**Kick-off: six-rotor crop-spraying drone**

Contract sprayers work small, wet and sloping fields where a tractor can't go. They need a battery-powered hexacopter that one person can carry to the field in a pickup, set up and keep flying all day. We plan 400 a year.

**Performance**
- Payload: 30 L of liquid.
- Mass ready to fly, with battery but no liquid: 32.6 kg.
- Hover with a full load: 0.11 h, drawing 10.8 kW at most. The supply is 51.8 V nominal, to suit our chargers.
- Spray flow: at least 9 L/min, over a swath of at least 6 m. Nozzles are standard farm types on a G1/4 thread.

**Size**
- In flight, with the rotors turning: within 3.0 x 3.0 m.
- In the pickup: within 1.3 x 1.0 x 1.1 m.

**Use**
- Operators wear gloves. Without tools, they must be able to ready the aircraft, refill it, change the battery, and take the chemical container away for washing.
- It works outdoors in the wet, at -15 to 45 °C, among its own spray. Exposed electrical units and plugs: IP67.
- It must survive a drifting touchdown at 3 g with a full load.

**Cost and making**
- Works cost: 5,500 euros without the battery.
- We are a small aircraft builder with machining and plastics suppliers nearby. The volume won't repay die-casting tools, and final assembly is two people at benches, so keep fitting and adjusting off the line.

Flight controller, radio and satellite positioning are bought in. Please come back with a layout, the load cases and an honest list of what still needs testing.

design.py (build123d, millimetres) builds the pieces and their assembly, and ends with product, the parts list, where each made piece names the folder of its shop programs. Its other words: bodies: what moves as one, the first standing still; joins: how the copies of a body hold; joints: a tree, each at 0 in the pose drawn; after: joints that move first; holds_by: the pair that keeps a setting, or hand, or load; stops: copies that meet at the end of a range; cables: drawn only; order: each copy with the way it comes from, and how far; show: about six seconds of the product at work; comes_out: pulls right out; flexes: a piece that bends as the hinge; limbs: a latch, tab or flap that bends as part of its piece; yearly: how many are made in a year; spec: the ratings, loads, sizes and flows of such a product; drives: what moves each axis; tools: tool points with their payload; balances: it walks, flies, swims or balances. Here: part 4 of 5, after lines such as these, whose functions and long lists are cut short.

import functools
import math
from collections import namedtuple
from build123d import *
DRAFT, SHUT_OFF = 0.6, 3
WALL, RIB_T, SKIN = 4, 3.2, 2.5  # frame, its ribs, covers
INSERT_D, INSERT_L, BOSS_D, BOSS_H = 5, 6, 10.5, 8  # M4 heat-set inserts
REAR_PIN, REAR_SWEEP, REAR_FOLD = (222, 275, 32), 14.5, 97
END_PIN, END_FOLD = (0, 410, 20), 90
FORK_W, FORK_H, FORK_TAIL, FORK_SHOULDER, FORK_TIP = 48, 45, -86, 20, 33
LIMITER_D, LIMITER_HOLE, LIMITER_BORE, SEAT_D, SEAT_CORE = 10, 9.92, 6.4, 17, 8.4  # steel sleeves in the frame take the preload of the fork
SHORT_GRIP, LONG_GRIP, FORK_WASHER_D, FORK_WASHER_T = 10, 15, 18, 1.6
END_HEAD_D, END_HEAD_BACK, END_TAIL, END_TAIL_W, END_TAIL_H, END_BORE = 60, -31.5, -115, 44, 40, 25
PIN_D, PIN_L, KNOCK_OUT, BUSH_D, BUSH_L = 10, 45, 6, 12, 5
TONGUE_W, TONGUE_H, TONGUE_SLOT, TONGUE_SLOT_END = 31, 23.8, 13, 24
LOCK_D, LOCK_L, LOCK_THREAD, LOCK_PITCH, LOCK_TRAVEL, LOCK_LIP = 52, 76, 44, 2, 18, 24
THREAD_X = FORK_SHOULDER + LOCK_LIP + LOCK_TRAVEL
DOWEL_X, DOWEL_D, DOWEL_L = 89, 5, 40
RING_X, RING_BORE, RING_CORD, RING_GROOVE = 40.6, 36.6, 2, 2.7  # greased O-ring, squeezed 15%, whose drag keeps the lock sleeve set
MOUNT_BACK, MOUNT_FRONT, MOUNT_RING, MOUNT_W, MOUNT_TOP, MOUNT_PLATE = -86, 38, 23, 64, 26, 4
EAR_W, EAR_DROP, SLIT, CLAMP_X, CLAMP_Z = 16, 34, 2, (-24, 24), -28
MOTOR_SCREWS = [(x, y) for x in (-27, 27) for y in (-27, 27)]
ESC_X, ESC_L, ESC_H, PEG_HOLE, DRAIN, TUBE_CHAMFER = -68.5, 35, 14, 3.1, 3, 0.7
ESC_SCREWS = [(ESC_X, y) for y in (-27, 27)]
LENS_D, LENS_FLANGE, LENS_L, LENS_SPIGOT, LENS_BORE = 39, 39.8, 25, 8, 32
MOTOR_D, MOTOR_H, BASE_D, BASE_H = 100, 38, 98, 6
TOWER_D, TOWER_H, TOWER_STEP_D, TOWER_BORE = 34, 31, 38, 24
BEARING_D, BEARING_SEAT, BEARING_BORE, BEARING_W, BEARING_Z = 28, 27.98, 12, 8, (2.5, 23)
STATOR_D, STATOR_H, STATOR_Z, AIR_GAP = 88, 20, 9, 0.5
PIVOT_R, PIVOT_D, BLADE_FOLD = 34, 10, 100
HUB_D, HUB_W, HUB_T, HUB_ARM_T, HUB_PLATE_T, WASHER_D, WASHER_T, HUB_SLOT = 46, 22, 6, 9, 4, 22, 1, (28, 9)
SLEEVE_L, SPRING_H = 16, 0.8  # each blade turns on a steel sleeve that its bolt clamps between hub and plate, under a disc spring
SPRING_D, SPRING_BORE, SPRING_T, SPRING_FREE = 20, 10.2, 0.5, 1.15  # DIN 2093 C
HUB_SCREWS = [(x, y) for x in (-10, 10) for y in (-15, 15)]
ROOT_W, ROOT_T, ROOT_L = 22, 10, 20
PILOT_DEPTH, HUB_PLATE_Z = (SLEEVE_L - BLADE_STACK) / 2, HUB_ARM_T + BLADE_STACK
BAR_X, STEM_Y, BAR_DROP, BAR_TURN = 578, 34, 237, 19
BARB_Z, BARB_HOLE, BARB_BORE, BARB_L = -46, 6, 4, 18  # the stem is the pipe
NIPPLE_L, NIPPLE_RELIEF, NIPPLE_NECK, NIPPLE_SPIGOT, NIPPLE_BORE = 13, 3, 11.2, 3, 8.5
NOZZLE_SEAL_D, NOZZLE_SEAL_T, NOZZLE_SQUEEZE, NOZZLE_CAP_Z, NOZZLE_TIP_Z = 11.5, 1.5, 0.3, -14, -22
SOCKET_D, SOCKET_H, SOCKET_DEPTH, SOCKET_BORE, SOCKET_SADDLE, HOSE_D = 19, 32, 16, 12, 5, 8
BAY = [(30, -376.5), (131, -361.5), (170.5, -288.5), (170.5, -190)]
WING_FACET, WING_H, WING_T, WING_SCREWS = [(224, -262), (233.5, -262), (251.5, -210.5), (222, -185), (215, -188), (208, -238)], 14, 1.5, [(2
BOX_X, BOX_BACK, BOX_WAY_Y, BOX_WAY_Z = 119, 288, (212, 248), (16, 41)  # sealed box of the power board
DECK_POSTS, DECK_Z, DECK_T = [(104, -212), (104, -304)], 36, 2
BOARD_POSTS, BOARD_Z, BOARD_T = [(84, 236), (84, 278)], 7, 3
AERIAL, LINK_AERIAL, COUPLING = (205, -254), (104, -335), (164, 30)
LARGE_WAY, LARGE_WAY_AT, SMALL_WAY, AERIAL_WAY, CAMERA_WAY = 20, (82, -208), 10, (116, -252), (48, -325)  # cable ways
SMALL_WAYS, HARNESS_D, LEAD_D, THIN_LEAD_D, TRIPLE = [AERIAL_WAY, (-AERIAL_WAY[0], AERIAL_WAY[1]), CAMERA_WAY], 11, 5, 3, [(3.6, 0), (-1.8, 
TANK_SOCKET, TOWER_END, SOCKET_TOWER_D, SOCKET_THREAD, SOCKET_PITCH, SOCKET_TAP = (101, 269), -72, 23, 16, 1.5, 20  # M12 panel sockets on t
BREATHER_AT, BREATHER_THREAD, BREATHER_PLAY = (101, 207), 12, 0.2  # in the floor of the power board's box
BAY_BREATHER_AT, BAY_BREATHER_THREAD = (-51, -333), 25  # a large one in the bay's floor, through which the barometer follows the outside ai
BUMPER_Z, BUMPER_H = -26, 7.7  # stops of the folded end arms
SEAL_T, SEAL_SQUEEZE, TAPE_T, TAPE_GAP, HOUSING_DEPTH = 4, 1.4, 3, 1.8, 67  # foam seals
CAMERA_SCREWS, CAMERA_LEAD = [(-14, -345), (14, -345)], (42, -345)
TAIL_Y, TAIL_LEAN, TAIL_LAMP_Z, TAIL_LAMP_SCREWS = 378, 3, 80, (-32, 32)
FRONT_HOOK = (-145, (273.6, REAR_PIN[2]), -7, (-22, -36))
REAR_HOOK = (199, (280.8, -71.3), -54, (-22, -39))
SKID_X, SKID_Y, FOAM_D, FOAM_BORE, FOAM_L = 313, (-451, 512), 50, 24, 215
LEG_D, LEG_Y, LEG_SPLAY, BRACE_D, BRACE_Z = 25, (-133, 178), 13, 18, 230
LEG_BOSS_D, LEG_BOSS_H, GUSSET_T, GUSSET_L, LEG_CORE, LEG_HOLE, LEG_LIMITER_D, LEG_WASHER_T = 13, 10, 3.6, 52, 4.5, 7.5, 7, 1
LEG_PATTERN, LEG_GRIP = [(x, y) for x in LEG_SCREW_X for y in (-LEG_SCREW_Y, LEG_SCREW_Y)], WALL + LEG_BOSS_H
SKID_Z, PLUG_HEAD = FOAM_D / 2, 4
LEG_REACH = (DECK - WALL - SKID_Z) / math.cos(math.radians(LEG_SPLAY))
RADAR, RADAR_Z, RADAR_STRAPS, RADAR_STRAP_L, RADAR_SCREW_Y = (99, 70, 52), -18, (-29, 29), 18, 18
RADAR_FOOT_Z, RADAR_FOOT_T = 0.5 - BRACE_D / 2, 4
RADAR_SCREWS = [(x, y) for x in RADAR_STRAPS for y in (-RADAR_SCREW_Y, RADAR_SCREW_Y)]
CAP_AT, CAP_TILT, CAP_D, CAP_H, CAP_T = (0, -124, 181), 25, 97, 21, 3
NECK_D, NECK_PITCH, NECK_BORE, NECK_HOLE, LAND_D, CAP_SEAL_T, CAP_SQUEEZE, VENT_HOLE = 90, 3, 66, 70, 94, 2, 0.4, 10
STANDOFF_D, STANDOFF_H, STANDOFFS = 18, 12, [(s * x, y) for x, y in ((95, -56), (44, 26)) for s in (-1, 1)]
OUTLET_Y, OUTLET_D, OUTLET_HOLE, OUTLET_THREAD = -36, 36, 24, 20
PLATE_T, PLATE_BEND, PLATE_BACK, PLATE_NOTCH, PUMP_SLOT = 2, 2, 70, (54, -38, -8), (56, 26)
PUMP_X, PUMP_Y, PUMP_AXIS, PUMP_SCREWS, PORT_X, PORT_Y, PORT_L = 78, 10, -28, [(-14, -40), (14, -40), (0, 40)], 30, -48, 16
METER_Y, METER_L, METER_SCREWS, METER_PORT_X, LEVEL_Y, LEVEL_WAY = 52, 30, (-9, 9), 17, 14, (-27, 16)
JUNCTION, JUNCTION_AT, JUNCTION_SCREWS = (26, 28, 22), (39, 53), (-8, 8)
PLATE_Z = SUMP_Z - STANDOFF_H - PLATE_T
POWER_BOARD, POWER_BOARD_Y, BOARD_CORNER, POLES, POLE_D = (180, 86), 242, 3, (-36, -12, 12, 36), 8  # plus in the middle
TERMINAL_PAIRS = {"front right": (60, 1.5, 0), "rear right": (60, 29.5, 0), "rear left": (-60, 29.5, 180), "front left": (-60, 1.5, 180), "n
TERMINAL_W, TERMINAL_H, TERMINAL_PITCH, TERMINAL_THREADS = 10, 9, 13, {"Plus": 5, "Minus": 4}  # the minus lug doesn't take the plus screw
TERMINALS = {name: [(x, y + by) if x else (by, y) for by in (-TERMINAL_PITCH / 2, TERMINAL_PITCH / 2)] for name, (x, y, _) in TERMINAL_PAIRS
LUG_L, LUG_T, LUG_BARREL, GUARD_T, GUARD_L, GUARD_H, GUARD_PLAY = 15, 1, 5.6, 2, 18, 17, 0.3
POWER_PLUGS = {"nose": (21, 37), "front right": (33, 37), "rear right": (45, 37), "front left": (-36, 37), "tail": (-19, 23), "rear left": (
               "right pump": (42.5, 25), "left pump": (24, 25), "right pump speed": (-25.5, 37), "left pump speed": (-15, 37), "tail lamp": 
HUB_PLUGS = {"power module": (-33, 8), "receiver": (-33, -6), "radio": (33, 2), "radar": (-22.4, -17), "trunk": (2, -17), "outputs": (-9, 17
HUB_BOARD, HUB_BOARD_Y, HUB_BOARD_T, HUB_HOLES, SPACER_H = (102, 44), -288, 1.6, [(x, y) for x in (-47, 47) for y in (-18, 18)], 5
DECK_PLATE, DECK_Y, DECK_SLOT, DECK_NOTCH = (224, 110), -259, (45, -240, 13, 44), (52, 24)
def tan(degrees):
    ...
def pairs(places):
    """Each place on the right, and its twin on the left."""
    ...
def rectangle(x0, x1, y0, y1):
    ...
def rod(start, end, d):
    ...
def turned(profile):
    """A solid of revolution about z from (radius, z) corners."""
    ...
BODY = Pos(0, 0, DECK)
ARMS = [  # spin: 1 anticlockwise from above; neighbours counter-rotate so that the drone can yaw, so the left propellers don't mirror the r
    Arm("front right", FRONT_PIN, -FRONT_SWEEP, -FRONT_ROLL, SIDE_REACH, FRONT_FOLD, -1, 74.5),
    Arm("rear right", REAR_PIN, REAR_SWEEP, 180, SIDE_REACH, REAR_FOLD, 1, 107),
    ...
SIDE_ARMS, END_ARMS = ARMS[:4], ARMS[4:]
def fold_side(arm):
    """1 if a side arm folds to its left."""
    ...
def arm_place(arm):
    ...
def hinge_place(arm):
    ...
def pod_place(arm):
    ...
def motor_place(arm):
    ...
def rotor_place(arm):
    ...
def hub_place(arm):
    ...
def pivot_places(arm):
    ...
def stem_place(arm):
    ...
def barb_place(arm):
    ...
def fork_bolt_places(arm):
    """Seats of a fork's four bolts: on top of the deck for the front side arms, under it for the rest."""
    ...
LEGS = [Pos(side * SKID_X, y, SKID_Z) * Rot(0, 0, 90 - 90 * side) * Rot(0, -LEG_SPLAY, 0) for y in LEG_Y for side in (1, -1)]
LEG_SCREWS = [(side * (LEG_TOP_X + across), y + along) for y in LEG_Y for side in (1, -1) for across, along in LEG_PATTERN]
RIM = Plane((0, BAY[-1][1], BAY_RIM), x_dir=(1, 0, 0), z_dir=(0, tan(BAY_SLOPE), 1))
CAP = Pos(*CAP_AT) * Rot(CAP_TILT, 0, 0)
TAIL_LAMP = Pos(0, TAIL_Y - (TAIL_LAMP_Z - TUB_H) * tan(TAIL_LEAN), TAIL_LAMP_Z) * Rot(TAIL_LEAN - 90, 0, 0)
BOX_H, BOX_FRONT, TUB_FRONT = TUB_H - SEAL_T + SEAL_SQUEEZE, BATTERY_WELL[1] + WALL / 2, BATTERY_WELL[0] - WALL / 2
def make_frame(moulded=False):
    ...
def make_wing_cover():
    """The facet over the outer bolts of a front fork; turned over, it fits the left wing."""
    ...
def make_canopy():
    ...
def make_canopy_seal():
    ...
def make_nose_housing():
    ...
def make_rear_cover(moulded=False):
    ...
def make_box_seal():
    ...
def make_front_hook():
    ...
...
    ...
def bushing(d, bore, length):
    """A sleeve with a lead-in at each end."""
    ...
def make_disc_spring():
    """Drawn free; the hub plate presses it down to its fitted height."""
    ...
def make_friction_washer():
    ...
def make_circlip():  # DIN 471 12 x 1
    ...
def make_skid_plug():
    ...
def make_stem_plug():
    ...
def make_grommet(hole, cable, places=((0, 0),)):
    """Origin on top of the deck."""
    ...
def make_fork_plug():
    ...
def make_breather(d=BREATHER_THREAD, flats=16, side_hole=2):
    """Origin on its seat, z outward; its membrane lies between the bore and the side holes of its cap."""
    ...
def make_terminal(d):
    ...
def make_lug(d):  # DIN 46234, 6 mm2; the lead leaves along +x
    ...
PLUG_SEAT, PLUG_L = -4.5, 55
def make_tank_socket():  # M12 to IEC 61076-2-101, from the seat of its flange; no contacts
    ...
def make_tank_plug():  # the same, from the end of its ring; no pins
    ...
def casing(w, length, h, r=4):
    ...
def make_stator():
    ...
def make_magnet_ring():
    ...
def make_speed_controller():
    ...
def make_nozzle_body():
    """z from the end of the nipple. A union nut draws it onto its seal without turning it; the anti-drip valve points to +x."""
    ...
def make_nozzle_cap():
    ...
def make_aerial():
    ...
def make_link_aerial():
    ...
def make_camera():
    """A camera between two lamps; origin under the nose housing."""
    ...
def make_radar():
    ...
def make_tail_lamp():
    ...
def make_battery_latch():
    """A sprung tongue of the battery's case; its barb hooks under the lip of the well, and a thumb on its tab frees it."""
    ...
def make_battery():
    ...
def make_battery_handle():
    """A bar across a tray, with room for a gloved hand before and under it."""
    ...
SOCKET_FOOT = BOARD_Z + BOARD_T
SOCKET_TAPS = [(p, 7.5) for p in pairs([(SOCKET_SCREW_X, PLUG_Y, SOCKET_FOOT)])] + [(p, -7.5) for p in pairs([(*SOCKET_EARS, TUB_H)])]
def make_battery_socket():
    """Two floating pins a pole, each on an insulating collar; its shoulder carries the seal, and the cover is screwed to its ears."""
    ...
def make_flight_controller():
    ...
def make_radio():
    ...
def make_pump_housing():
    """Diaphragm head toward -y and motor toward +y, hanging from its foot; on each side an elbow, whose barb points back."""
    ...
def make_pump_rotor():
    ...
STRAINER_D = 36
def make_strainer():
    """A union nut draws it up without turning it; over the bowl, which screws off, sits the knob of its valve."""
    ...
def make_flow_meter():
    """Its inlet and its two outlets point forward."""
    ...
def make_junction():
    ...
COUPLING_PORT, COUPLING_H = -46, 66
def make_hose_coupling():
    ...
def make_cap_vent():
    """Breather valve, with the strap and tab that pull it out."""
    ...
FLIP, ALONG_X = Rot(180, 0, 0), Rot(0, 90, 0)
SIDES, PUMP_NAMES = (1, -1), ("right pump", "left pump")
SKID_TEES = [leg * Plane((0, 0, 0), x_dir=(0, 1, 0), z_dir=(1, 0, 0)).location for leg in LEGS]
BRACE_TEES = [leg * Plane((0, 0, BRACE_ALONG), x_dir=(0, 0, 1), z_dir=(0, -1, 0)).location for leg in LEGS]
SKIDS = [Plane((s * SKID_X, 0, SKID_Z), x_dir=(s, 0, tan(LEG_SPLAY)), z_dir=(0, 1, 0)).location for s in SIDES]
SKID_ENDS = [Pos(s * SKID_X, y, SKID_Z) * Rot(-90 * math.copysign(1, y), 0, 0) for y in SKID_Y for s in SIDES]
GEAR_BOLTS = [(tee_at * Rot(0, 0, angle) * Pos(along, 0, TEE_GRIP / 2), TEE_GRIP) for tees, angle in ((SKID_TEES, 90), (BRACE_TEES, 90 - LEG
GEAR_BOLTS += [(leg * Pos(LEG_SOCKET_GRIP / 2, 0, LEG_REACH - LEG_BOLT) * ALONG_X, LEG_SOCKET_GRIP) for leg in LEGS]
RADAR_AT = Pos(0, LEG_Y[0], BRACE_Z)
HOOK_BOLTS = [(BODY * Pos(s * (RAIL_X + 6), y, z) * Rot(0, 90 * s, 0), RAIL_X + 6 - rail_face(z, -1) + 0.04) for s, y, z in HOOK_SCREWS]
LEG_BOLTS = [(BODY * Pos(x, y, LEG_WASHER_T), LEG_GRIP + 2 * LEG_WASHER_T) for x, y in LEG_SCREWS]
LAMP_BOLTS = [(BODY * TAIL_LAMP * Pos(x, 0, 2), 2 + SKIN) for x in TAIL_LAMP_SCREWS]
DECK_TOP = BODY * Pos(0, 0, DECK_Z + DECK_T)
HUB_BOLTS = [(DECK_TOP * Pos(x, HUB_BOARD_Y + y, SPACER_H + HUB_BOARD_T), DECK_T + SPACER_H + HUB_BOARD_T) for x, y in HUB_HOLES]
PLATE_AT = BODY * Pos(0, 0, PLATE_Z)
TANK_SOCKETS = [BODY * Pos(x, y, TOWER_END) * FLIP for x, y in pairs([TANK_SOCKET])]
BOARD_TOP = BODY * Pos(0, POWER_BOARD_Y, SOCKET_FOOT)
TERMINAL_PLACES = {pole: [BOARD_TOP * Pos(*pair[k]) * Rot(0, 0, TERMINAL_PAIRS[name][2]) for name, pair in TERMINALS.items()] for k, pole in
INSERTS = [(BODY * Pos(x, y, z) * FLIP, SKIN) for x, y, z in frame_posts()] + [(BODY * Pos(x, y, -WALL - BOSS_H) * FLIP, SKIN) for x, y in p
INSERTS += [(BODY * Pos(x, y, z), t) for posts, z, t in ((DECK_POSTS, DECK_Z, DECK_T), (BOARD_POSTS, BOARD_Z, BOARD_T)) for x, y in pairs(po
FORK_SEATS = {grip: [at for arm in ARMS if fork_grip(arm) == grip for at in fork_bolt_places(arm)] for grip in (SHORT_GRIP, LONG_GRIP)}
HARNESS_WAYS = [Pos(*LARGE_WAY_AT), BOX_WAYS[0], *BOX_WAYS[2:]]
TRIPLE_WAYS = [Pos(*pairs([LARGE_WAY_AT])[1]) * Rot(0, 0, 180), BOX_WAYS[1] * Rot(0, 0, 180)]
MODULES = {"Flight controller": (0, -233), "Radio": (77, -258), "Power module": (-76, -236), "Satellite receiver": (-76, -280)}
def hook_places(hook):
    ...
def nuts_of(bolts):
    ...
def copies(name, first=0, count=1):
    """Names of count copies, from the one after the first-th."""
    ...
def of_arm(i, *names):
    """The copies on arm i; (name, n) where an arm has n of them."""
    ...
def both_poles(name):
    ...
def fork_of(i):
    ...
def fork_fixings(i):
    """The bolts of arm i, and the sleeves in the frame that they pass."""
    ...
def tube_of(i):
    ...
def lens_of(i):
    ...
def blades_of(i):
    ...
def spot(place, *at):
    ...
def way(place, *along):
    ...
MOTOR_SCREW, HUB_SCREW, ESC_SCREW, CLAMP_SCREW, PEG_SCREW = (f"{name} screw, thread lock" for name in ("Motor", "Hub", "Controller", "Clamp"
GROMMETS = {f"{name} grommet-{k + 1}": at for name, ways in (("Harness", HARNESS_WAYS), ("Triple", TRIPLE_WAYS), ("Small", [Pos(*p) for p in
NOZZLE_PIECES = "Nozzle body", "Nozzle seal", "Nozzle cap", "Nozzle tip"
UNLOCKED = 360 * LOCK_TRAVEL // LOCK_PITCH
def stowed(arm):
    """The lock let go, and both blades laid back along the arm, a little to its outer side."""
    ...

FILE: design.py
def arm_joints(i, arm):
    hinge, first = hinge_place(arm), stowed(arm)
    if arm.pin[1:] == REAR_PIN[1:]:  # a rear arm folds over the front arm of its side
        front = ARMS[0 if arm.pin[0] > 0 else 3]
        first |= stowed(front) | {f"{front.name} fold": front.fold}
    joints = [
        {"name": f"{arm.name} fold", "type": "hinge", "on": "frame", "moves": f"{arm.name} arm", "at": spot(hinge, 0, 0, 0), "axis": way(hinge, 0, 0, 1), "range": [0, arm.fold], "after": first, "holds_by": [f"Lock sleeve-{i + 1}", fork_of(i)]},
        {"name": f"{arm.name} lock", "type": "screw", "on": f"{arm.name} arm", "moves": f"{arm.name} sleeve", "at": spot(hinge, THREAD_X, 0, 0), "axis": way(hinge, 1, 0, 0), "pitch": LOCK_PITCH, "range": [0, UNLOCKED],
         "holds_by": of_arm(i, "Lock ring", "Lock sleeve")},
        {"name": f"{arm.name} rotor", "type": "hinge", "on": f"{arm.name} arm", "moves": f"{arm.name} propeller", "at": spot(motor_place(arm), 0, 0, MOTOR_H / 2), "axis": [0, 0, 1]}]
    return joints + [{"name": f"{arm.name} pivot {k + 1}", "type": "hinge", "on": f"{arm.name} propeller", "moves": f"{arm.name} blade {k + 1}", "at": spot(pivot, 0, 0, WASHER_T + ROOT_T / 2), "axis": [0, 0, 1],
                      "range": [-BLADE_FOLD, BLADE_FOLD], "holds_by": [f"Thrust washer-{2 * i + k + 1}", blades_of(i)[k]]} for k, pivot in enumerate(pivot_places(arm))]


def arm_stops(i, arm):
    rest = ("Rear hook-1", "Front hook-1", "Front hook-2", "Rear hook-2", "Bumper-1", "Bumper-2")[i]
    root, sleeve, hub = of_arm(i, "Arm root", "Lock sleeve", "Propeller hub")
    stops = [("fold", 0, root, fork_of(i)), ("fold", arm.fold, tube_of(i) if arm in SIDE_ARMS else sleeve, rest), ("lock", 0, sleeve, fork_of(i)), ("lock", UNLOCKED, sleeve, root)]
    stops += [(f"pivot {k + 1}", s * BLADE_FOLD, blade, hub) for k, blade in enumerate(blades_of(i)) for s in SIDES]
    return [{"joint": f"{arm.name} {joint}", "at": at, "between": between} for joint, at, *between in stops]


# ---------------------------------------------------------------- order of assembly
ABOVE, BELOW = [0, 0, 1], [0, 0, -1]


def put(names, side=None, travel=60):
    step = {"put": [names] if isinstance(names, str) else names}
    return step | ({"from": side, "travel": travel} if side else {})


def group(name, *steps):
    return {"group": name, "steps": list(steps)}


def fasten(screw_name, nut_name, bolts, numbers, travel=45):
    """Each bolt along its own axis, then its nut."""
    return [step for k in numbers for step in (put(f"{screw_name}-{k + 1}", way(bolts[k][0], 0, 0, 1), travel), put(f"{nut_name}-{k + 1}", way(bolts[k][0], 0, 0, -1), 9))]


def arm_order(i, arm):
    def my(*names):
        return of_arm(i, *names)

    hinge, n = hinge_place(arm), arm.name
    out, back, pin_up, pin_down = way(hinge, 1, 0, 0), way(hinge, -1, 0, 0), way(hinge, 0, 0, 1), way(hinge, 0, 0, -1)
    outer, inner, bushes = my(("Bearing outer ring", 2)), my(("Bearing inner ring", 2)), my(("Hinge bush", 2))
    right = way(pod_place(arm), 0, -1, 0)
    steps = [
        group(f"{n} bell", put(my("Motor bell")), put(my("Motor shaft"), ABOVE), put(my("Magnet ring"), BELOW)),
        group(f"{n} motor", put(my("Motor base")), put([outer[0], inner[0]], BELOW, 20), put([outer[1], inner[1]], ABOVE, 20), put(my("Stator"), ABOVE, 40), put(my("Shim"), ABOVE, 10),
              put(f"@{n} bell", ABOVE), put(my("Circlip"), BELOW, 10)),
        group(f"{n} lamp", put(lens_of(i)), put(my("Arm lamp"), back, 20))]
    washers = [put(of_arm(i - len(SIDE_ARMS), ("Friction washer", 2)), way(hinge, 0, 1, 0), 45)] if arm in END_ARMS else []  # wetted, and slid in from the fork's open side
    build = [put(my("Arm root")), put(bushes[0], pin_down, 20), put(bushes[1], pin_up, 20), put(tube_of(i), out, 70), put(my("Tube dowel"), pin_up),
             put(my("Lock ring"), back, 70), put(my("Lock sleeve"), back, 130), put(fork_of(i), back, 70), *washers, put(my("Hinge pin"), pin_up),
             put(my("Motor mount"), out, 140), put(my((CLAMP_SCREW, 2)), right, 30), put(my(PEG_SCREW), right, 20), put(f"@{n} motor", ABOVE), put(my((MOTOR_SCREW, 4)), BELOW),
             put(my("Speed controller"), ABOVE), put(my((ESC_SCREW, 2)), BELOW), put(f"@{n} lamp", out, 20)]
    if arm in SIDE_ARMS:
        nozzles = [my((name, 2)) for name in NOZZLE_PIECES]
        steps.append(group(f"{n} T-bar", put(my("Spray bar")), put(my("Bar socket"), ABOVE, 20), put(my("Stem"), ABOVE, 30), put(my("Stem plug"), ABOVE, 10),
                           put(my("Hose barb"), way(stem_place(arm), -1, 0, 0), 10), put(my(("Nozzle nipple", 2)), BELOW, 10), put(my("Bar clamp base"), ABOVE, 40),
                           *(put(list(unit), BELOW, 40) for unit in zip(*nozzles))))
        build += [put(f"@{n} T-bar", BELOW), put(my("Bar clamp top"), ABOVE, 30), put(my(("Strap screw", 4)), ABOVE, 30)]
    else:
        build += [put(f"Fork plug-{i - 3}", back, 15)] + [put(f"Foam tape-{k + 1}", [s, 0, 0], 10) for k, s in enumerate(SIDES) if n == "nose"]
    steps += [group(f"{n} arm", *build), put(f"@{n} arm", BELOW if arm.pin[2] < 0 else ABOVE, 110)]
    return steps + [put(my(("Fork washer", 4)), ABOVE if arm.pin[2] < 0 else BELOW), put(fork_fixings(i)[0], way(fork_bolt_places(arm)[0], 0, 0, 1))]


def propeller_order(i):
    sleeves, washers, shims, springs, bolts = (of_arm(i, (name, 2)) for name in ("Blade sleeve", "Blade washer", "Thrust washer", "Disc spring", "Blade bolt"))
    return [put(names, ABOVE, 30) for names in (of_arm(i, "Propeller hub"), of_arm(i, (HUB_SCREW, 4)), sleeves, washers, blades_of(i), shims, springs, of_arm(i, "Hub plate"), bolts)]


def gear_order():
    steps = []
    for end, name in enumerate(("front", "rear")):
        build = [put(f"Brace-{end + 1}")]
        if name == "front":
            build += [put("Terrain radar-1", BELOW, 20), put(copies("Radar strap", 0, 2), ABOVE, 30), put(copies("Radar screw", 0, 4), ABOVE, 30)]
        for k in (2 * end, 2 * end + 1):
            up, down = way(LEGS[k], 0, 0, 1), way(LEGS[k], 0, 0, -1)
            near, far = way(BRACE_TEES[k], 0, 0, 1), way(BRACE_TEES[k], 0, 0, -1)
            build += [put(f"Brace tee nut half-{k + 1}", far, 30), put(f"Leg-{k + 1}", near, 30), put(f"Brace tee head half-{k + 1}", near, 30)]
            build += [put(f"Skid tee-{k + 1}", down, 50), put(f"Leg socket-{k + 1}", up, 90)]
            build += fasten("Gear bolt", "Gear nut", GEAR_BOLTS, range(k + 4, 20, 4))
        steps.append(group(f"{name} legs", *build))
    steps.append(group("landing gear", put(["@front legs"]), put(copies("Skid", 0, 2), [0, 1, 0], 370), put("@rear legs", [0, 1, 0], 380), *fasten("Gear bolt", "Gear nut", GEAR_BOLTS, range(4)),
                       *(put(copies(name, 2 * end, 2), [0, y, 0], FOAM_L + 10) for name in ("Skid plug", "Skid sleeve") for end, y in enumerate((-1, 1)))))
    n = len(LEG_BOLTS)
    return steps + [put("@landing gear", BELOW, 100), *(put(copies(f"Leg {name}", 0, n), ABOVE, 30) for name in ("limiter", "washer", "screw")), put(copies("Leg washer", n, n), BELOW, 12), put(copies("Leg nut", 0, n), BELOW, 12)]


def body_order():
    steps = [put("Frame-1"), put(copies("Insert", 10, 4), BELOW, 20), put(copies("Insert", 14, 8), ABOVE, 20), *(put(name, way(at, 0, 0, 1), 10) for name, at in GROMMETS.items()),
             *(put(fork_fixings(i)[1], way(fork_bolt_places(arm)[0], 0, 0, 1), 20) for i, arm in enumerate(ARMS)),
             put(["Pump socket-1", "Signal socket-1"], BELOW, 20), put(["Bay breather-1", "Breather-1"], BELOW, 20), put(["Bay breather nut-1", "Breather nut-1"], ABOVE, 20),
             put(copies("Link aerial", 0, 2), BELOW, 20), put(copies("Aerial nut", 2, 2), ABOVE, 20)]
    steps += [put([f"Front hook-{k + 1}", f"Rear hook-{k + 1}"], [s, 0, 0], 20) for k, s in enumerate(SIDES)] + fasten("Hook screw", "Hook nut", HOOK_BOLTS, range(8), 20)
    steps += [put(copies("Aerial", 0, 2), ABOVE, 20), put(copies("Aerial nut", 0, 2), BELOW, 20), put(copies("Hose coupling", 0, 2), BELOW, 70), put(copies("Coupling screw", 0, 2), ABOVE, 20)]
    steps += gear_order() + [step for i, arm in enumerate(ARMS) for step in arm_order(i, arm)]
    steps += [
        put(copies("Wing cover", 0, 2), ABOVE, 20), put(copies("Wing screw", 0, 4), ABOVE, 20),
        group("power board", put("Power board-1"), put(both_poles("terminal"), ABOVE, 10), put("Battery socket-1", ABOVE, 20), put(copies("Socket screw", 0, 2), BELOW, 20),
              put(copies("Terminal guard", 0, len(ARMS)), ABOVE, 12)),
        put("@power board", ABOVE, 80), put(copies("Insert screw", 18, 4), ABOVE),
        *(put(both_poles(name)) | {"path": [[0, 0, 22], [0, 2, 0], [0, 0, 60]]} for name in ("lug", "screw")),  # past the socket's shoulder
        group("electronics", put("Electronics deck-1"), put(copies("Spacer", 0, 4), ABOVE, 10), put("Signal hub-1", ABOVE, 10), put(copies("Board screw", 0, 4), ABOVE, 20), put(copies("Board nut", 0, 4), BELOW, 10),
              put([f"{name}-1" for name in MODULES], ABOVE, 30)),
        put("@electronics", ABOVE), put(copies("Insert screw", 14, 4), ABOVE), put(["Canopy seal-1", "Box seal-1"], ABOVE, 50),
        group("canopy", put("Canopy-1"), put(copies("Insert", 0, 4), BELOW, 20)), put("@canopy", ABOVE, 80), put(copies("Insert screw", 0, 4), BELOW, 130),
        group("rear cover", put("Rear cover-1"), put(copies("Insert", 4, 6), BELOW, 20), put("Tail lamp-1", way(TAIL_LAMP, 0, 0, 1), 10), *fasten("Lamp screw", "Lamp nut", LAMP_BOLTS, (0, 1), 15)),
        put("@rear cover", ABOVE), put(copies("Insert screw", 4, 6), BELOW, 70), put(copies("Socket screw", 2, 2), ABOVE, 20),
        group("nose housing", put("Nose housing-1"), put("Camera-1", BELOW, 20), put(copies("Camera screw", 0, 2), ABOVE)), put("@nose housing", BELOW, 80), put(copies("Insert screw", 10, 4), BELOW, 70),
        put("Bumper-1", [0, -1, 0], 10), put("Bumper-2", [0, 1, 0], 10)]
    steps += [step for i in range(len(ARMS)) for step in propeller_order(i)]
    cap_way = way(CAP, 0, 0, 1)
    return steps + [
        group("pumps", put("Pump plate-1"), *(put([f"Pump housing-{k}", f"Pump rotor-{k}"], [0, 1, 0], 130) for k in (1, 2)), put(["Flow meter-1", *copies("Junction box", 0, 2)], BELOW),
              put(copies("Pump screw", 0, len(PLATE_SCREWS)), ABOVE, 20), put("Level sensor-1", ABOVE, 20)),
        group("tank", put("Tank-1"), put("Filler neck-1", cap_way, 20), put(copies("Standoff", 0, 4) + ["Outlet-1"], BELOW, 20), put("@pumps", BELOW, 30), put(copies("Plate screw", 0, 4), BELOW), put("Strainer-1", BELOW, 70)),
        put("@tank", ABOVE, 520), put(["Pump plug-1", "Signal plug-1"], BELOW, 60),
        group("cap", put("Filler cap-1"), put("Cap seal-1", way(CAP, 0, 0, -1), 30), put("Cap vent-1", cap_way, 20)), put("@cap", cap_way, 30),
        put(["Battery-1", "Battery handle-1", "Battery latch-1"], ABOVE, 300)]


# ---------------------------------------------------------------- cables and hoses
def run(d, finish, *legs):
    """A cable through legs of (body, place, points); it passes each point the way from the one before to the one after."""
    points = [(body, Vector(*spot(place, *p))) for body, place, spots in legs for p in spots]
    steps = [(b[1] - a[1]).normalized() for a, b in zip(points, points[1:])]
    ways = [steps[0]] + [(a + b).normalized() for a, b in zip(steps, steps[1:])] + [steps[-1]]
    return {"d": d, "finish": finish, "through": [[body, [round(v, 2) for v in p], [round(v, 3) for v in w]] for (body, p), w in zip(points, ways)]}


def on_frame(side, *points):
    return "frame", BODY, [(side * x, y, z) for x, y, z in points]


def on_board(x, y, rise=5):
    return x, POWER_BOARD_Y + y, SOCKET_FOOT + rise


def power_plug(name, rise=5):
    """A plug on the power board, mirrored to the right side."""
    x, y = POWER_PLUGS[name]
    return on_board(abs(x), y, rise)


def plug_side(arm):
    return math.copysign(1, POWER_PLUGS[arm.name][0])


def hub_plug(name, side, toward):
    """The last points of a lead that bows down into its plug on the signal hub, coming from the way of toward."""
    (x, y), z = HUB_PLUGS[name], DECK_Z + DECK_T + SPACER_H + HUB_BOARD_T + 4
    return [(side * x + k * toward[0], HUB_BOARD_Y + y + k * toward[1], z + rise) for k, rise in ((12, 15), (3, 10), (0, 0))]


BOX_END = BOX_X - 7  # where the sleeve of a harness ends


def upper_lane():
    """Out of the box, down through the slot, and forward inside the rail to a front fork."""
    y, z = BOX_WAY_Y[0], BOX_WAY_Z[1]
    return [(BOX_END, y, z), (BOX_X + 2, y, z), (143, 202, z), (151, 177, 38), (146, 147, 23), (143.3, 127, 0), (142.5, 103, -24), (142, 68, -33), (143.5, -70, -33), (141.5, -125, -38),
            (143, -148, -47), (144, -168, -50), (145, -187, -41), (160, -199, -32)]


def lower_lane(by=(0, 0)):
    """The same beside and under it, and on through the keel toward the bay's grommet."""
    (y, z), (across, up) = (BOX_WAY_Y[0], BOX_WAY_Z[0]), by
    out = [(BOX_END, y - across, z + up), (BOX_X + 2, y - across, z + up)]
    on = [(146, 202.5, 14), (156.5, 178, 12), (156, 151, 11), (154.8, 127, -3), (153, 102, -32), (145, 62, -47), (143, -70, -48), (143, -133, -57), (145, -168, -62), (136, -193, -49)]
    return out + [(a - across, b, c + up) for a, b, c in on] + [(114, -207 + across, -43 + up), (91, -208 + across, -34 + up)]


def up_through(way_at, by=(0, 0)):
    """Straight up through a grommet."""
    return [(way_at[0] + by[0], way_at[1] + by[1], z) for z in (-13, -2.5, 7)]


def from_aerial():
    """From a satellite aerial's stud, through the keel and up into the bay."""
    return [(*AERIAL, -12), (201, -254, -24), (185, -254, -30), (135, -253, -30), (120, -252, -24), *up_through(AERIAL_WAY)]


def harness_start(arm):
    y, z = BOX_WAY_Y[1], REAR_PIN[2]
    return {"front": upper_lane(),
            "rear": [(BOX_END, y, z), (BOX_X + 2, y, z), (143, 254.5, z)],
            "nose": lower_lane() + up_through(LARGE_WAY_AT) + [(75, -214, 23), (58, -229, 29), (20, -254, 25), (3, -277, 20.5)],
            "tail": [(0, BOX_BACK - 7, END_PIN[2])]}[arm.name.split()[0]]


def harness(arm):
    """Two leads of 10 AWG and a throttle pair in one sleeve, from the power board's box to a speed controller; their lugs and plug are drawn through the arm one behind the other."""
    limb, in_fork = f"{arm.name} arm", [(END_TAIL - 3, 0, 0), (END_TAIL + 12, 0, 0)] * (arm in END_ARMS) + [(-50, 2, 0), (-24, 6, 0)]
    return run(HARNESS_D, "black rubber", on_frame(plug_side(arm), *harness_start(arm)), ("frame", hinge_place(arm), in_fork),
               (limb, hinge_place(arm), [(0, 10.8, 0), (26, 3, 0), (50, 2, 0), (DOWEL_X, 8.6, 0), (170, 0, 0)]),
               (limb, pod_place(arm), [(-200, 0, -6), (-114, 0, -11), (-88, 0, -1.5), (-77.5, 0, 15), (-76, 0, MOUNT_TOP)]))


def harness_ends(arm):
    """From the end of the sleeve: plus and minus to their screw terminals, and the throttle pair to its plug."""
    side, (x, y, z), runs = plug_side(arm), harness_start(arm)[0], []
    out = Vector(1, 0, 0) if x else Vector(0, 1, 0)
    for (tx, ty), by, finish in zip(TERMINALS[arm.name], (-2.7, 2.7), ("red rubber", "black rubber")):
        start = Vector(x, y, z) + Vector(out.Y, out.X, 0) * by
        reach = Vector(on_board(side * tx, ty, TERMINAL_H + LUG_BARREL / 2)) + out * LUG_L - start
        along = out * reach.dot(out)
        runs.append(run(LEAD_D, finish, on_frame(side, *(start + along * t + (reach - along) * s for t, s in ((0, 0), (0.12, 0.02), (0.5, 0.5), (0.88, 0.98), (1, 1))))))
    px, py, pz = power_plug(arm.name)
    over = [(x - 14, y + 1, max(z, 28) + 6), (0.4 * x + 0.6 * px, 0.4 * max(y, 232) + 0.6 * py, 46)] if x else [(px / 4, y - 8, z + 12), (0.7 * px, py + 2, z + 14)]
    return runs + [run(2, "black rubber", on_frame(side, (x, y, z + 4), *over, (px, py, pz + 12), (px, py, pz)))]


def arm_hose(arm):
    side, (x, y) = -1 if arm.pin[0] < 0 else 1, COUPLING
    if arm.pin[1] < 0:
        start = [(x, y - 20, COUPLING_PORT), (x - 2, -20, -56), (150, -75, -110), (147, -140, -145), (160, -205, -152), (212, -240, -135)]
        under = [(110, 0, -50), (220, 18, -24), (400, 28, -20), (490, STEM_Y, -36)]
    else:
        start = [(x, y + 20, COUPLING_PORT), (x - 3, 80, -54), (151, 130, -80), (148, 182, -94), (165, 240, -88), (216, 270, -68)]
        under = [(145, 0, -58), (350, 10, -44), (490, 30, -44)]
    limb = f"{arm.name} arm"
    return run(HOSE_D, "#b9bcbf plastic", on_frame(side, *start), (limb, arm_place(arm), [(a, b * fold_side(arm), c) for a, b, c in under]),
               (limb, barb_place(arm), [(0, 0, BARB_L + 20), (0, 0, BARB_L)]))


def tank_cables():
    """Hoses end at the tips of their barbs; their overlap and ear clips are left out."""
    wire, hose, barb, (x, y), (jx, jy) = "black rubber", "#b9bcbf plastic", PLATE_Z + PUMP_AXIS, TANK_SOCKET, JUNCTION_AT
    meter_tip, pump_tip, box, floor = METER_Y - METER_L / 2 - PORT_L, PUMP_Y + PORT_Y + PORT_L, PLATE_Z - JUNCTION[2] / 2, PLATE_Z - JUNCTION[2]

    def on_tank(side, *points):
        return "tank", BODY, [(side * a, b, c) for a, b, c in points]

    runs = [run(12, hose, on_tank(1, (0, OUTLET_Y + STRAINER_D / 2 + PORT_L, barb), (0, meter_tip, barb))),  # strainer to flow meter
            run(4, wire, on_tank(-1, (jx - JUNCTION[0] / 2, jy, box), (22, jy, box))),  # flow meter
            run(3, wire, on_tank(-1, (33, jy - JUNCTION[1] / 2, box), (31, 26, box + 2), (-LEVEL_WAY[0], LEVEL_WAY[1] + 1, PLATE_Z + 1), (21, LEVEL_Y, PLATE_Z + 8), (14, LEVEL_Y, PLATE_Z + 8)))]  # level sensor
    for s, d, by in ((1, LEAD_D, -5), (-1, 3, 5)):  # the right plug and splitter take the supply of both pumps, the left ones all signals
        runs += [
            run(6.5, wire, on_frame(s, (x, y, TOWER_END - PLUG_SEAT - PLUG_L), (x, y - 2, -155), (x - 18, 240, -260)), on_tank(s, (jx + 12, 140, box + 30), (jx, 86, box + 1), (jx, jy + JUNCTION[1] / 2, box))),
            run(d, wire, on_tank(s, (jx + JUNCTION[0] / 2, jy, floor + 4), (PUMP_X - 20, jy, floor + 4))),
            run(d, wire, on_tank(s, (jx, jy + by, floor), (jx - 6, jy + by, floor - 16), (jx - 24, jy + by, floor - 23), (-40, jy + by, floor - 22), (19 - PUMP_X, jy + by, barb - 13))),
            run(HOSE_D, hose, on_tank(s, (METER_PORT_X, meter_tip, barb), (METER_PORT_X + 1, meter_tip - 6, barb), (PUMP_X - PORT_X - 1, pump_tip + 6, barb), (PUMP_X - PORT_X, pump_tip, barb))),
            run(HOSE_D, hose, on_tank(s, (PUMP_X + PORT_X, pump_tip, barb), (PUMP_X + PORT_X, 32, barb), (118, 62, barb + 12), (140, 74, barb + 60), (146, 68, -280)),
                on_frame(s, (158, 40, -140), (*COUPLING, -95), (*COUPLING, -WALL - COUPLING_H)))]
    return runs


def cables():
    wire, top, (x, y) = "black rubber", DECK_Z + DECK_T + 9, TANK_SOCKET
    runs = [harness(arm) for arm in ARMS] + [lead for arm in ARMS for lead in harness_ends(arm)] + [arm_hose(arm) for arm in SIDE_ARMS] + tank_cables()
    for arm in ARMS:  # three phase leads, whose plugs lie in the tube, and the lamp's lead
        limb, pod = f"{arm.name} arm", pod_place(arm)
        bow = [(-34, MOUNT_TOP + STATOR_Z - 1.5), (-34, 12), (-37.5, 3.5), (-46, 0), (-54.5, 3.5), (-58, 12), (-58, MOUNT_TOP)]
        runs += [run(4, wire, (limb, pod, [(a, by, c) for a, c in bow])) for by in (-4.3, 0, 4.3)]
        runs += [run(3, wire, (limb, pod, [(-65, 0, MOUNT_TOP), (-65, 0, 10), (-59, 0, -3), (-44, 0, -7), (MOUNT_FRONT - LENS_SPIGOT, 0, 0)]))]
    lamp_y, lamp_z = BOX_WAY_Y[0] + 3.1, BOX_WAY_Z[0] + 1.8

    def to_socket(by):
        """Over the terminals, and down a tower."""
        return [(78, y + by, 46), (x - 2, y + by, 36), (x + 1, y + by, 8), (x, y + by, TOWER_END + 15)]

    runs += [
        run(LEAD_D, "red rubber", on_frame(-1, power_plug("power module", 16), (88, 212, 35), (97, 212, 29), (103, 212, 16), *lower_lane((0, -3.6)), *up_through(LARGE_WAY_AT, TRIPLE[0]),
                                           (85, -203, 21), (84, -199, 37), (82, -205, 49), (80, -217, 51))),  # battery voltage to the power module
        run(LEAD_D, wire, on_frame(-1, power_plug("trunk"), (38, 235, 30), (56, 235, 42), (74, 229, 43), (82, 213, 43), (95, 205, 34), (104, 207, 21), *lower_lane((3.1, 1.8)), *up_through(LARGE_WAY_AT, TRIPLE[1]),
                                   (73, -210, 21), (55, -226, 27), (45, -240, 37), (40, -258, 53), (23, -281, 68), *hub_plug("trunk", -1, (1, 0.4)))),
        run(LEAD_D, wire, on_frame(-1, power_plug("tail lamp"), (49, 262, 30), (63, 248, 36), (79, 231, 32), (97, 218, 21), (BOX_END, lamp_y, lamp_z), (BOX_X + 4, lamp_y, lamp_z), (134, 228, 15), (131, 248, 11),
                                   (130, 278, 11), (123, 293, 14), (104, 299, 24), (60, 310, 46), (22, 335, 68), (3, 360, 80), (0, TAIL_Y - 1, TAIL_LAMP_Z))),
        run(3, wire, on_frame(-1, (58, -250, top + 8), (52, -255, top + 15), *hub_plug("power module", -1, (0.6, 0.8)))),  # 12 V to the hub
        *[run(3, wire, on_frame(1, (s * 9.5, -245, top + 5), (s * 9.5, -248, top + 13), *hub_plug(name, 1, (0, 1)))) for s, name in ((-1, "outputs"), (1, "inputs"))],  # flight controller
        run(3, wire, on_frame(1, (62, -280, top + 11), (57, -281, top + 16), *hub_plug("radio", 1, (1, 0.2)))),
        run(3, wire, on_frame(-1, (62, -288, top + 5), (57, -289, top + 14), *hub_plug("receiver", -1, (1, 0.2)))),
        run(THIN_LEAD_D, wire, on_frame(1, (*CAMERA_LEAD, -HOUSING_DEPTH), (42, -344, -52), (47, -328, -28), *up_through(CAMERA_WAY), (51, -323, 30), (57, -315, 43), (59, -303, top), (59, -291, top))),  # camera to radio
        run(LEAD_D, wire, ("frame", RADAR_AT, [(-RADAR[0] / 2, 0, -50), (-70, -4, -42), (-105, -8, -22), (-150, -12, -6), (-205, -17, 4), (-228, -15, 34), (-174, -9, 262), (-152, -26, 352)]),
            on_frame(-1, (126, -188, -94), (90, -210, -58), *up_through(LARGE_WAY_AT, TRIPLE[2]), (74, -218, 20), (57, -238, 24), (46, -253, 35), (47, -270, 55), (44, -288, 70), *hub_plug("radar", -1, (1, 0.4)))),
        run(3, wire, on_frame(-1, power_plug("flow meter"), (36, 265, 30), (52, 265, 43), *to_socket(-4))),
        # coaxial leads: both satellite aerials to the receiver, both link aerials to the radio
        run(THIN_LEAD_D, wire, on_frame(-1, *from_aerial(), (117, -256, 26), (114, -264, 42), (98, -272, top))),
        run(THIN_LEAD_D, wire, on_frame(1, *from_aerial(), (108, -256, 14), (80, -264, 8), (0, -266, 6), (-90, -278, 10), (-116, -284, 24), (-115, -287, 42), (-98, -288, top))),
        run(THIN_LEAD_D, wire, on_frame(1, (*LINK_AERIAL, 12 - WALL), (103, -334, 22), (98, -322, 42), (93, -305, top), (90, -291, top))),
        run(THIN_LEAD_D, wire, on_frame(-1, (*LINK_AERIAL, 12 - WALL), (101, -335, 21), (72, -334, 40), (0, -333, top), (-52, -328, 50), (-72, -308, 48), (-74, -291, top))),
    ]
    for s, name in zip(SIDES, PUMP_NAMES):  # each pump's supply, and its speed signal
        (a, b, c), (d, e, g) = power_plug(name, 16), power_plug(f"{name} speed")
        runs += [run(4, wire, on_frame(1, (a, b, c), (a + 5, b - s, c + 13), *to_socket(-2.5 * s))), run(3, wire, on_frame(-1, (d, e, g), (d + 6, e - 2 * s, g + 18), (52, y + 3 - 2 * s, 44), *to_socket(2 - 2 * s)))]
    return runs


if __name__ == "__main__":
    m4x8, m4x10, m4x12, m4x16, m4_nut, m3_nut, m5x16 = cap_screw(4, 8), cap_screw(4, 10), cap_screw(4, 12), cap_screw(4, 16), nut(4, 7, 3.2, 1.8), nut(3, 5.5, 2.4, 1.6), button_screw(5, 16)
    m4x40, m3x14, m4_button, m3_button, m5_nut, m6_nut = cap_screw(4, 40), cap_screw(3, 14), button_screw(4, 14), button_screw(3, 10), nut(5, 8, 4.7, 1.5), nut(6, 10, 5.2, 1.8)
    tapping, m3x6, circlip = screw(2.9, 13, [(2.75, 0), (2.75, 1.4), (1.8, 2.4)]), button_screw(3, 6), make_circlip()
    short_bolt, long_bolt, fork_washer = make_flange_bolt(SHORT_GRIP + 10), make_flange_bolt(LONG_GRIP + 10), ring(FORK_WASHER_D, LIMITER_BORE, FORK_WASHER_T)
    short_limiter, long_limiter = (bushing(LIMITER_D, LIMITER_BORE, grip) for grip in (SHORT_GRIP, LONG_GRIP))
    blade_bolt, blade_sleeve, disc_spring, friction_washer = button_screw(5, 25), bushing(PIVOT_D - 0.03, 5.3, SLEEVE_L), make_disc_spring(), make_friction_washer()
    heat_insert, spacer, shim = turned(rectangle(2, INSERT_D / 2, -INSERT_L, 0)), ring(6, 3.2, SPACER_H), ring(18, BEARING_BORE + 0.1, 1)
    hinge_pin, tube_dowel, bush, blade_washer = dowel(PIN_D, PIN_L), dowel(DOWEL_D, DOWEL_L), bushing(BUSH_D, PIN_D + 0.04, BUSH_L), ring(WASHER_D, SPRING_BORE, WASHER_T)
    outer_ring, inner_ring = ring(BEARING_D, 17.6, BEARING_W), ring(17.1, BEARING_BORE, BEARING_W)
    side_fork, end_fork, arm_root, lock_sleeve = make_side_fork(), make_end_fork(), make_arm_root(), make_lock_sleeve()
    rear_tube, end_tube = arm_tube(ARMS[1]), arm_tube(ARMS[4])
    mount, base, bell, shaft, stator, magnets = make_motor_mount(), make_motor_base(), make_motor_bell(), make_motor_shaft(), make_stator(), make_magnet_ring()
    controller, lens, arm_lamp = make_speed_controller(), make_lamp_lens(), turned([(0, 0), (LENS_BORE / 2 + 0.1, 0), (LENS_BORE / 2 + 0.05, 4), (5, 4), (4, 9), (0, 10)])
    hub, hub_plate, blade_ccw, blade_cw = make_propeller_hub(), make_hub_plate(), make_blade_ccw(), make_blade_cw()

    clamp_top, clamp_base, stem, bar_socket, spray_bar = make_bar_clamp_top(), make_bar_clamp_base(), make_stem(), make_bar_socket(), make_spray_bar()
    nozzle_body, nozzle_cap, nozzle_tip = make_nozzle_body(), make_nozzle_cap(), turned([(2.5, 0), (4, 0), (4, -11), (3, -14), (0.6, -14)])
    leg, skid, brace, skid_sleeve, skid_plug = make_leg(), make_skid(), make_brace(), make_skid_sleeve(), make_skid_plug()
    skid_tee, head_half, nut_half, leg_socket = make_skid_tee(), make_brace_tee_head(), make_brace_tee_nut(), make_leg_socket()
    front_hook, rear_hook, radar_strap = make_front_hook(), make_rear_hook(), make_radar_strap()
    aerial, coupling, standoff, pump_housing, pump_rotor = make_aerial(), make_hose_coupling(), make_standoff(), make_pump_housing(), make_pump_rotor()
    bumper, small_grommet, fork_plug = turned([(0, 0), (7, 0), (6, BUMPER_H), (0, BUMPER_H)]), make_grommet(SMALL_WAY, THIN_LEAD_D), make_fork_plug()
    hose_barb, stem_plug, lock_ring, foam_tape = make_hose_barb(), make_stem_plug(), Torus((RING_BORE + RING_CORD) / 2, RING_CORD / 2), Box(TAPE_T, 8, END_TAIL_H)
    tank_socket, tank_plug, breather, breather_nut = make_tank_socket(), make_tank_plug(), make_breather(), nut(BREATHER_THREAD, 17, 4)
    m5x25, leg_washer, leg_limiter = button_screw(5, 25), ring(10, 5.3, LEG_WASHER_T), bushing(LEG_LIMITER_D, 5.3, LEG_GRIP)
    nipple, nozzle_seal, guard = make_nozzle_nipple(), ring(NOZZLE_SEAL_D, NIPPLE_BORE - 1, NOZZLE_SEAL_T), make_terminal_guard()
    (plus_terminal, plus_lug, plus_screw), (minus_terminal, minus_lug, minus_screw) = ((make_terminal(d), make_lug(d), button_screw(d, 8)) for d in TERMINAL_THREADS.values())
    harness_grommet, triple_grommet = make_grommet(LARGE_WAY, HARNESS_D), make_grommet(LARGE_WAY, LEAD_D, TRIPLE)
    wing_cover, link_aerial, junction = make_wing_cover(), make_link_aerial(), make_junction()
    blade_seat, pivots = Pos(0, 0, WASHER_T + ROOT_T / 2), [at for a in ARMS for at in pivot_places(a)]
    assembly = Compound(children=[
        BODY * make_frame(),  # Frame-1
        BODY * make_canopy(),  # Canopy-1
        BODY * RIM.location * make_canopy_seal(),  # Canopy seal-1
        BODY * make_nose_housing(),  # Nose housing-1
        BODY * make_rear_cover(),  # Rear cover-1
        BODY * Pos(0, 0, BOX_H) * make_box_seal(),  # Box seal-1
        *[BODY * at * wing_cover for at in (Pos(0, 0, WING_H), Pos(0, 0, WING_H + WING_T) * Rot(0, 180, 0))],  # Wing cover
        *[BODY * Pos(x, y, WING_H + WING_T) * tapping for x, y in pairs(WING_SCREWS)],  # Wing screw
        *[at * heat_insert for at, _ in INSERTS],  # Insert
        *[at * Pos(0, 0, grip) * m4x8 for at, grip in INSERTS],  # Insert screw
        *[at * front_hook for at in hook_places(FRONT_HOOK)],  # Front hook
        *[at * rear_hook for at in hook_places(REAR_HOOK)],  # Rear hook
        *[at * m4_button for at, _ in HOOK_BOLTS],  # Hook screw
        *[at * m4_nut for at in nuts_of(HOOK_BOLTS)],  # Hook nut
        *[BODY * Pos(0, s * (-BAY[0][1] + (BUMPER_Z + WALL) * tan(DRAFT)), BUMPER_Z) * Rot(-s * (90 + DRAFT), 0, 0) * bumper for s in (-1, 1)],  # Bumper
        *[BODY * Pos(s * (END_TAIL_W + TAPE_T) / 2, BAY[0][1] + 3.5, END_PIN[2]) * foam_tape for s in SIDES],  # Foam tape
        TANK_SOCKETS[0] * tank_socket,  # Pump socket-1
        TANK_SOCKETS[1] * tank_socket,  # Signal socket-1
        BODY * Pos(*BREATHER_AT, -WALL) * FLIP * breather,  # Breather-1
        BODY * Pos(*BREATHER_AT, 0) * breather_nut,  # Breather nut-1
        BODY * Pos(*BAY_BREATHER_AT, -WALL) * FLIP * make_breather(BAY_BREATHER_THREAD, 30, 8),  # Bay breather-1
        BODY * Pos(*BAY_BREATHER_AT, 0) * nut(BAY_BREATHER_THREAD, 32, 6),  # Bay breather nut-1
        TANK_SOCKETS[0] * Pos(0, 0, PLUG_SEAT) * tank_plug,  # Pump plug-1
        TANK_SOCKETS[1] * Pos(0, 0, PLUG_SEAT) * tank_plug,  # Signal plug-1
        *[BODY * at * harness_grommet for at in HARNESS_WAYS],  # Harness grommet
        *[BODY * at * triple_grommet for at in TRIPLE_WAYS],  # Triple grommet
        *[BODY * Pos(x, y, 0) * small_grommet for x, y in SMALL_WAYS],  # Small grommet
        *[BODY * Pos(x, y, 0) * aerial for x, y in pairs([AERIAL])],  # Aerial
        *[BODY * Pos(x, y, -WALL) * FLIP * link_aerial for x, y in pairs([LINK_AERIAL])],  # Link aerial
        *[BODY * at * m6_nut for at in [Pos(x, y, -WALL) * FLIP for x, y in pairs([AERIAL])] + [Pos(x, y, 0) for x, y in pairs([LINK_AERIAL])]],  # Aerial nut
        BODY * Pos(0, CAMERA_LEAD[1], -HOUSING_DEPTH) * make_camera(),  # Camera-1
        *[BODY * Pos(x, y, SKIN - HOUSING_DEPTH) * m4x8 for x, y in CAMERA_SCREWS],  # Camera screw
        BODY * TAIL_LAMP * make_tail_lamp(),  # Tail lamp-1
        *[at * m3_button for at, _ in LAMP_BOLTS],  # Lamp screw
        *[at * m3_nut for at in nuts_of(LAMP_BOLTS)],  # Lamp nut
        BODY * Pos(0, DECK_Y, DECK_Z) * make_electronics_deck(),  # Electronics deck-1
        DECK_TOP * Pos(*MODULES["Flight controller"]) * make_flight_controller(),  # Flight controller-1
        DECK_TOP * Pos(*MODULES["Radio"]) * make_radio(),  # Radio-1
        DECK_TOP * Pos(*MODULES["Power module"]) * casing(44, 38, 17),  # Power module-1
        DECK_TOP * Pos(*MODULES["Satellite receiver"]) * casing(44, 36, 14),  # Satellite receiver-1
        DECK_TOP * Pos(0, HUB_BOARD_Y, SPACER_H) * make_signal_hub(),  # Signal hub-1
        *[DECK_TOP * Pos(x, HUB_BOARD_Y + y, 0) * spacer for x, y in HUB_HOLES],  # Spacer
        *[at * m3x14 for at, _ in HUB_BOLTS],  # Board screw
        *[at * m3_nut for at in nuts_of(HUB_BOLTS)],  # Board nut
        BODY * Pos(0, POWER_BOARD_Y, BOARD_Z) * make_power_board(),  # Power board-1
        *[at * plus_terminal for at in TERMINAL_PLACES["Plus"]],  # Plus terminal
        *[at * minus_terminal for at in TERMINAL_PLACES["Minus"]],  # Minus terminal
        *[BOARD_TOP * Pos(x, y) * Rot(0, 0, heading) * guard for x, y, heading in TERMINAL_PAIRS.values()],  # Terminal guard
        *[at * Pos(0, 0, TERMINAL_H) * plus_lug for at in TERMINAL_PLACES["Plus"]],  # Plus lug
        *[at * Pos(0, 0, TERMINAL_H) * minus_lug for at in TERMINAL_PLACES["Minus"]],  # Minus lug
        *[at * Pos(0, 0, TERMINAL_H + LUG_T) * plus_screw for at in TERMINAL_PLACES["Plus"]],  # Plus screw
        *[at * Pos(0, 0, TERMINAL_H + LUG_T) * minus_screw for at in TERMINAL_PLACES["Minus"]],  # Minus screw
        BODY * make_battery_socket(),  # Battery socket-1
        *[BODY * Pos(x, y, z) * (FLIP * Pos(0, 0, BOARD_T) if depth > 0 else Pos(0, 0, SKIN)) * m4x8 for (x, y, z), depth in SOCKET_TAPS],  # Socket screw
        BODY * make_battery(),  # Battery-1
        BODY * make_battery_handle(),  # Battery handle-1
        BODY * make_battery_latch(),  # Battery latch-1
        BODY * make_tank(),  # Tank-1
        BODY * CAP * make_filler_neck(),  # Filler neck-1
        BODY * CAP * make_filler_cap(),  # Filler cap-1
        BODY * CAP * Pos(0, 0, -CAP_T - CAP_SEAL_T) * make_cap_seal(),  # Cap seal-1
        BODY * CAP * make_cap_vent(),  # Cap vent-1
        *[PLATE_AT * Pos(x, y, PLATE_T) * standoff for x, y in STANDOFFS],  # Standoff
        PLATE_AT * Pos(0, OUTLET_Y, PLATE_T) * make_outlet(),  # Outlet-1
        PLATE_AT * Pos(0, OUTLET_Y, PLATE_T) * make_strainer(),  # Strainer-1
        PLATE_AT * make_pump_plate(),  # Pump plate-1
        *[PLATE_AT * Pos(x, y, 0) * FLIP * m4x12 for x, y in STANDOFFS],  # Plate screw
        *[PLATE_AT * Pos(x, y, 0) * pump_housing for x, y in PUMPS],  # Pump housing
        *[PLATE_AT * Pos(x, y, PUMP_AXIS) * pump_rotor for x, y in PUMPS],  # Pump rotor
        PLATE_AT * Pos(0, METER_Y, 0) * make_flow_meter(),  # Flow meter-1
        *[PLATE_AT * Pos(x, y, 0) * junction for x, y in JUNCTIONS],  # Junction box
        PLATE_AT * Pos(0, LEVEL_Y, PLATE_T) * rod((0, 0, 0), (0, 0, STANDOFF_H), 28),  # Level sensor-1
        *[PLATE_AT * Pos(x, y, PLATE_T) * m4x8 for x, y in PLATE_SCREWS],  # Pump screw
        *[BODY * Pos(x, y, -WALL) * coupling for x, y in pairs([COUPLING])],  # Hose coupling
        *[BODY * Pos(x, y, 0) * m5x16 for x, y in pairs([COUPLING])],  # Coupling screw
        *[at * leg for at in LEGS],  # Leg
        *[at * Pos(0, 0, LEG_REACH) * leg_socket for at in LEGS],  # Leg socket
        *[BODY * Pos(x, y, -LEG_GRIP) * leg_limiter for x, y in LEG_SCREWS],  # Leg limiter
        *[BODY * Pos(x, y, z) * leg_washer for z in (0, -LEG_GRIP - LEG_WASHER_T) for x, y in LEG_SCREWS],  # Leg washer
        *[at * m5x25 for at, _ in LEG_BOLTS],  # Leg screw
        *[at * m5_nut for at in nuts_of(LEG_BOLTS)],  # Leg nut
        *[at * skid_tee for at in SKID_TEES],  # Skid tee
        *[at * head_half for at in BRACE_TEES],  # Brace tee head half
        *[at * nut_half for at in BRACE_TEES],  # Brace tee nut half
        *[at * skid for at in SKIDS],  # Skid
        *[Pos(0, y, BRACE_Z) * ALONG_X * brace for y in LEG_Y],  # Brace
        *[at * Pos(0, 0, -FOAM_L) * skid_sleeve for at in SKID_ENDS],  # Skid sleeve
        *[at * Pos(0, 0, -PLUG_HEAD) * skid_plug for at in SKID_ENDS],  # Skid plug
        *[at * m4x40 for at, _ in GEAR_BOLTS],  # Gear bolt
        *[at * m4_nut for at in nuts_of(GEAR_BOLTS)],  # Gear nut
        *[RADAR_AT * Pos(x, 0, 0) * radar_strap for x in RADAR_STRAPS],  # Radar strap
        RADAR_AT * make_radar(),  # Terrain radar-1
        *[RADAR_AT * Pos(x, y, RADAR_FOOT_Z + RADAR_FOOT_T) * m4x12 for x, y in RADAR_SCREWS],  # Radar screw
        *[hinge_place(a) * side_fork for a in SIDE_ARMS],  # Side fork
        *[hinge_place(a) * end_fork for a in END_ARMS],  # End fork
        *[hinge_place(a) * Pos(END_TAIL, 0, 0) * ALONG_X * fork_plug for a in END_ARMS],  # Fork plug
        *[at * Pos(0, 0, -SHORT_GRIP) * short_limiter for at in FORK_SEATS[SHORT_GRIP]],  # Short limiter
        *[at * Pos(0, 0, -LONG_GRIP) * long_limiter for at in FORK_SEATS[LONG_GRIP]],  # Long limiter
        *[at * fork_washer for a in ARMS for at in fork_bolt_places(a)],  # Fork washer
        *[at * Pos(0, 0, FORK_WASHER_T) * short_bolt for at in FORK_SEATS[SHORT_GRIP]],  # Short fork bolt
        *[at * Pos(0, 0, FORK_WASHER_T) * long_bolt for at in FORK_SEATS[LONG_GRIP]],  # Fork bolt
        *[hinge_place(a) * Rot(turn, 0, 0) * Pos(0, 0, TONGUE_H / 2) * friction_washer for a in END_ARMS for turn in (0, 180)],  # Friction washer
        *[hinge_place(a) * Pos(0, 0, -PIN_L / 2) * hinge_pin for a in ARMS],  # Hinge pin
        *[hinge_place(a) * Pos(0, 0, z) * bush for a in ARMS for z in (-TONGUE_H / 2, TONGUE_H / 2 - BUSH_L)],  # Hinge bush
        *[hinge_place(a) * arm_root for a in ARMS],  # Arm root
        *[hinge_place(a) * Pos(RING_X, 0, 0) * ALONG_X * lock_ring for a in ARMS],  # Lock ring
        *[hinge_place(a) * Pos(FORK_SHOULDER, 0, 0) * ALONG_X * lock_sleeve for a in ARMS],  # Lock sleeve
        *[hinge_place(a) * Pos(DOWEL_X, 0, -DOWEL_L / 2) * tube_dowel for a in ARMS],  # Tube dowel
        arm_place(ARMS[0]) * arm_tube(ARMS[0]),  # Front right tube-1
        arm_place(ARMS[3]) * arm_tube(ARMS[3]),  # Front left tube-1
        *[arm_place(a) * rear_tube for a in ARMS[1:3]],  # Rear tube
        *[arm_place(a) * end_tube for a in END_ARMS],  # End tube
        *[pod_place(a) * mount for a in ARMS],  # Motor mount
        *[pod_place(a) * Pos(x, -EAR_W / 2, CLAMP_Z) * Rot(90, 0, 0) * m4x16 for a in ARMS for x in CLAMP_X],  # Clamp screw, thread lock
        *[pod_place(a) * Pos(0, -MOUNT_RING, 0) * Rot(90, 0, 0) * m3x6 for a in ARMS],  # Peg screw, thread lock
        *[motor_place(a) * Pos(ESC_X, 0, 0) * controller for a in ARMS],  # Speed controller
        *[motor_place(a) * Pos(x, y, -MOUNT_PLATE) * FLIP * m4x10 for a in ARMS for x, y in ESC_SCREWS],  # Controller screw, thread lock
        *[pod_place(a) * Pos(MOUNT_FRONT, 0, 0) * ALONG_X * lens for a in ARMS[:5]],  # Green lens
        pod_place(ARMS[5]) * Pos(MOUNT_FRONT, 0, 0) * ALONG_X * lens,  # Clear lens-1
        *[pod_place(a) * Pos(MOUNT_FRONT - LENS_SPIGOT, 0, 0) * ALONG_X * arm_lamp for a in ARMS],  # Arm lamp
        *[motor_place(a) * base for a in ARMS],  # Motor base
        *[motor_place(a) * Pos(x, y, -MOUNT_PLATE) * FLIP * m4x10 for a in ARMS for x, y in MOTOR_SCREWS],  # Motor screw, thread lock
        *[motor_place(a) * stator for a in ARMS],  # Stator
        *[motor_place(a) * Pos(0, 0, z) * outer_ring for a in ARMS for z in BEARING_Z],  # Bearing outer ring
        *[rotor_place(a) * Pos(0, 0, z) * inner_ring for a in ARMS for z in BEARING_Z],  # Bearing inner ring
        *[rotor_place(a) * shaft for a in ARMS],  # Motor shaft
        *[rotor_place(a) * Pos(0, 0, TOWER_H) * shim for a in ARMS],  # Shim
        *[rotor_place(a) * Pos(0, 0, BEARING_Z[0] - 1) * circlip for a in ARMS],  # Circlip
        *[rotor_place(a) * bell for a in ARMS],  # Motor bell
        *[rotor_place(a) * magnets for a in ARMS],  # Magnet ring
        *[hub_place(a) * hub for a in ARMS],  # Propeller hub
        *[hub_place(a) * Pos(x, y, HUB_T) * m4x12 for a in ARMS for x, y in HUB_SCREWS],  # Hub screw, thread lock
        *[hub_place(a) * Pos(0, 0, HUB_PLATE_Z) * hub_plate for a in ARMS],  # Hub plate
        *[at * Pos(0, 0, -PILOT_DEPTH) * blade_sleeve for at in pivots],  # Blade sleeve
        *[at * blade_washer for at in pivots],  # Blade washer
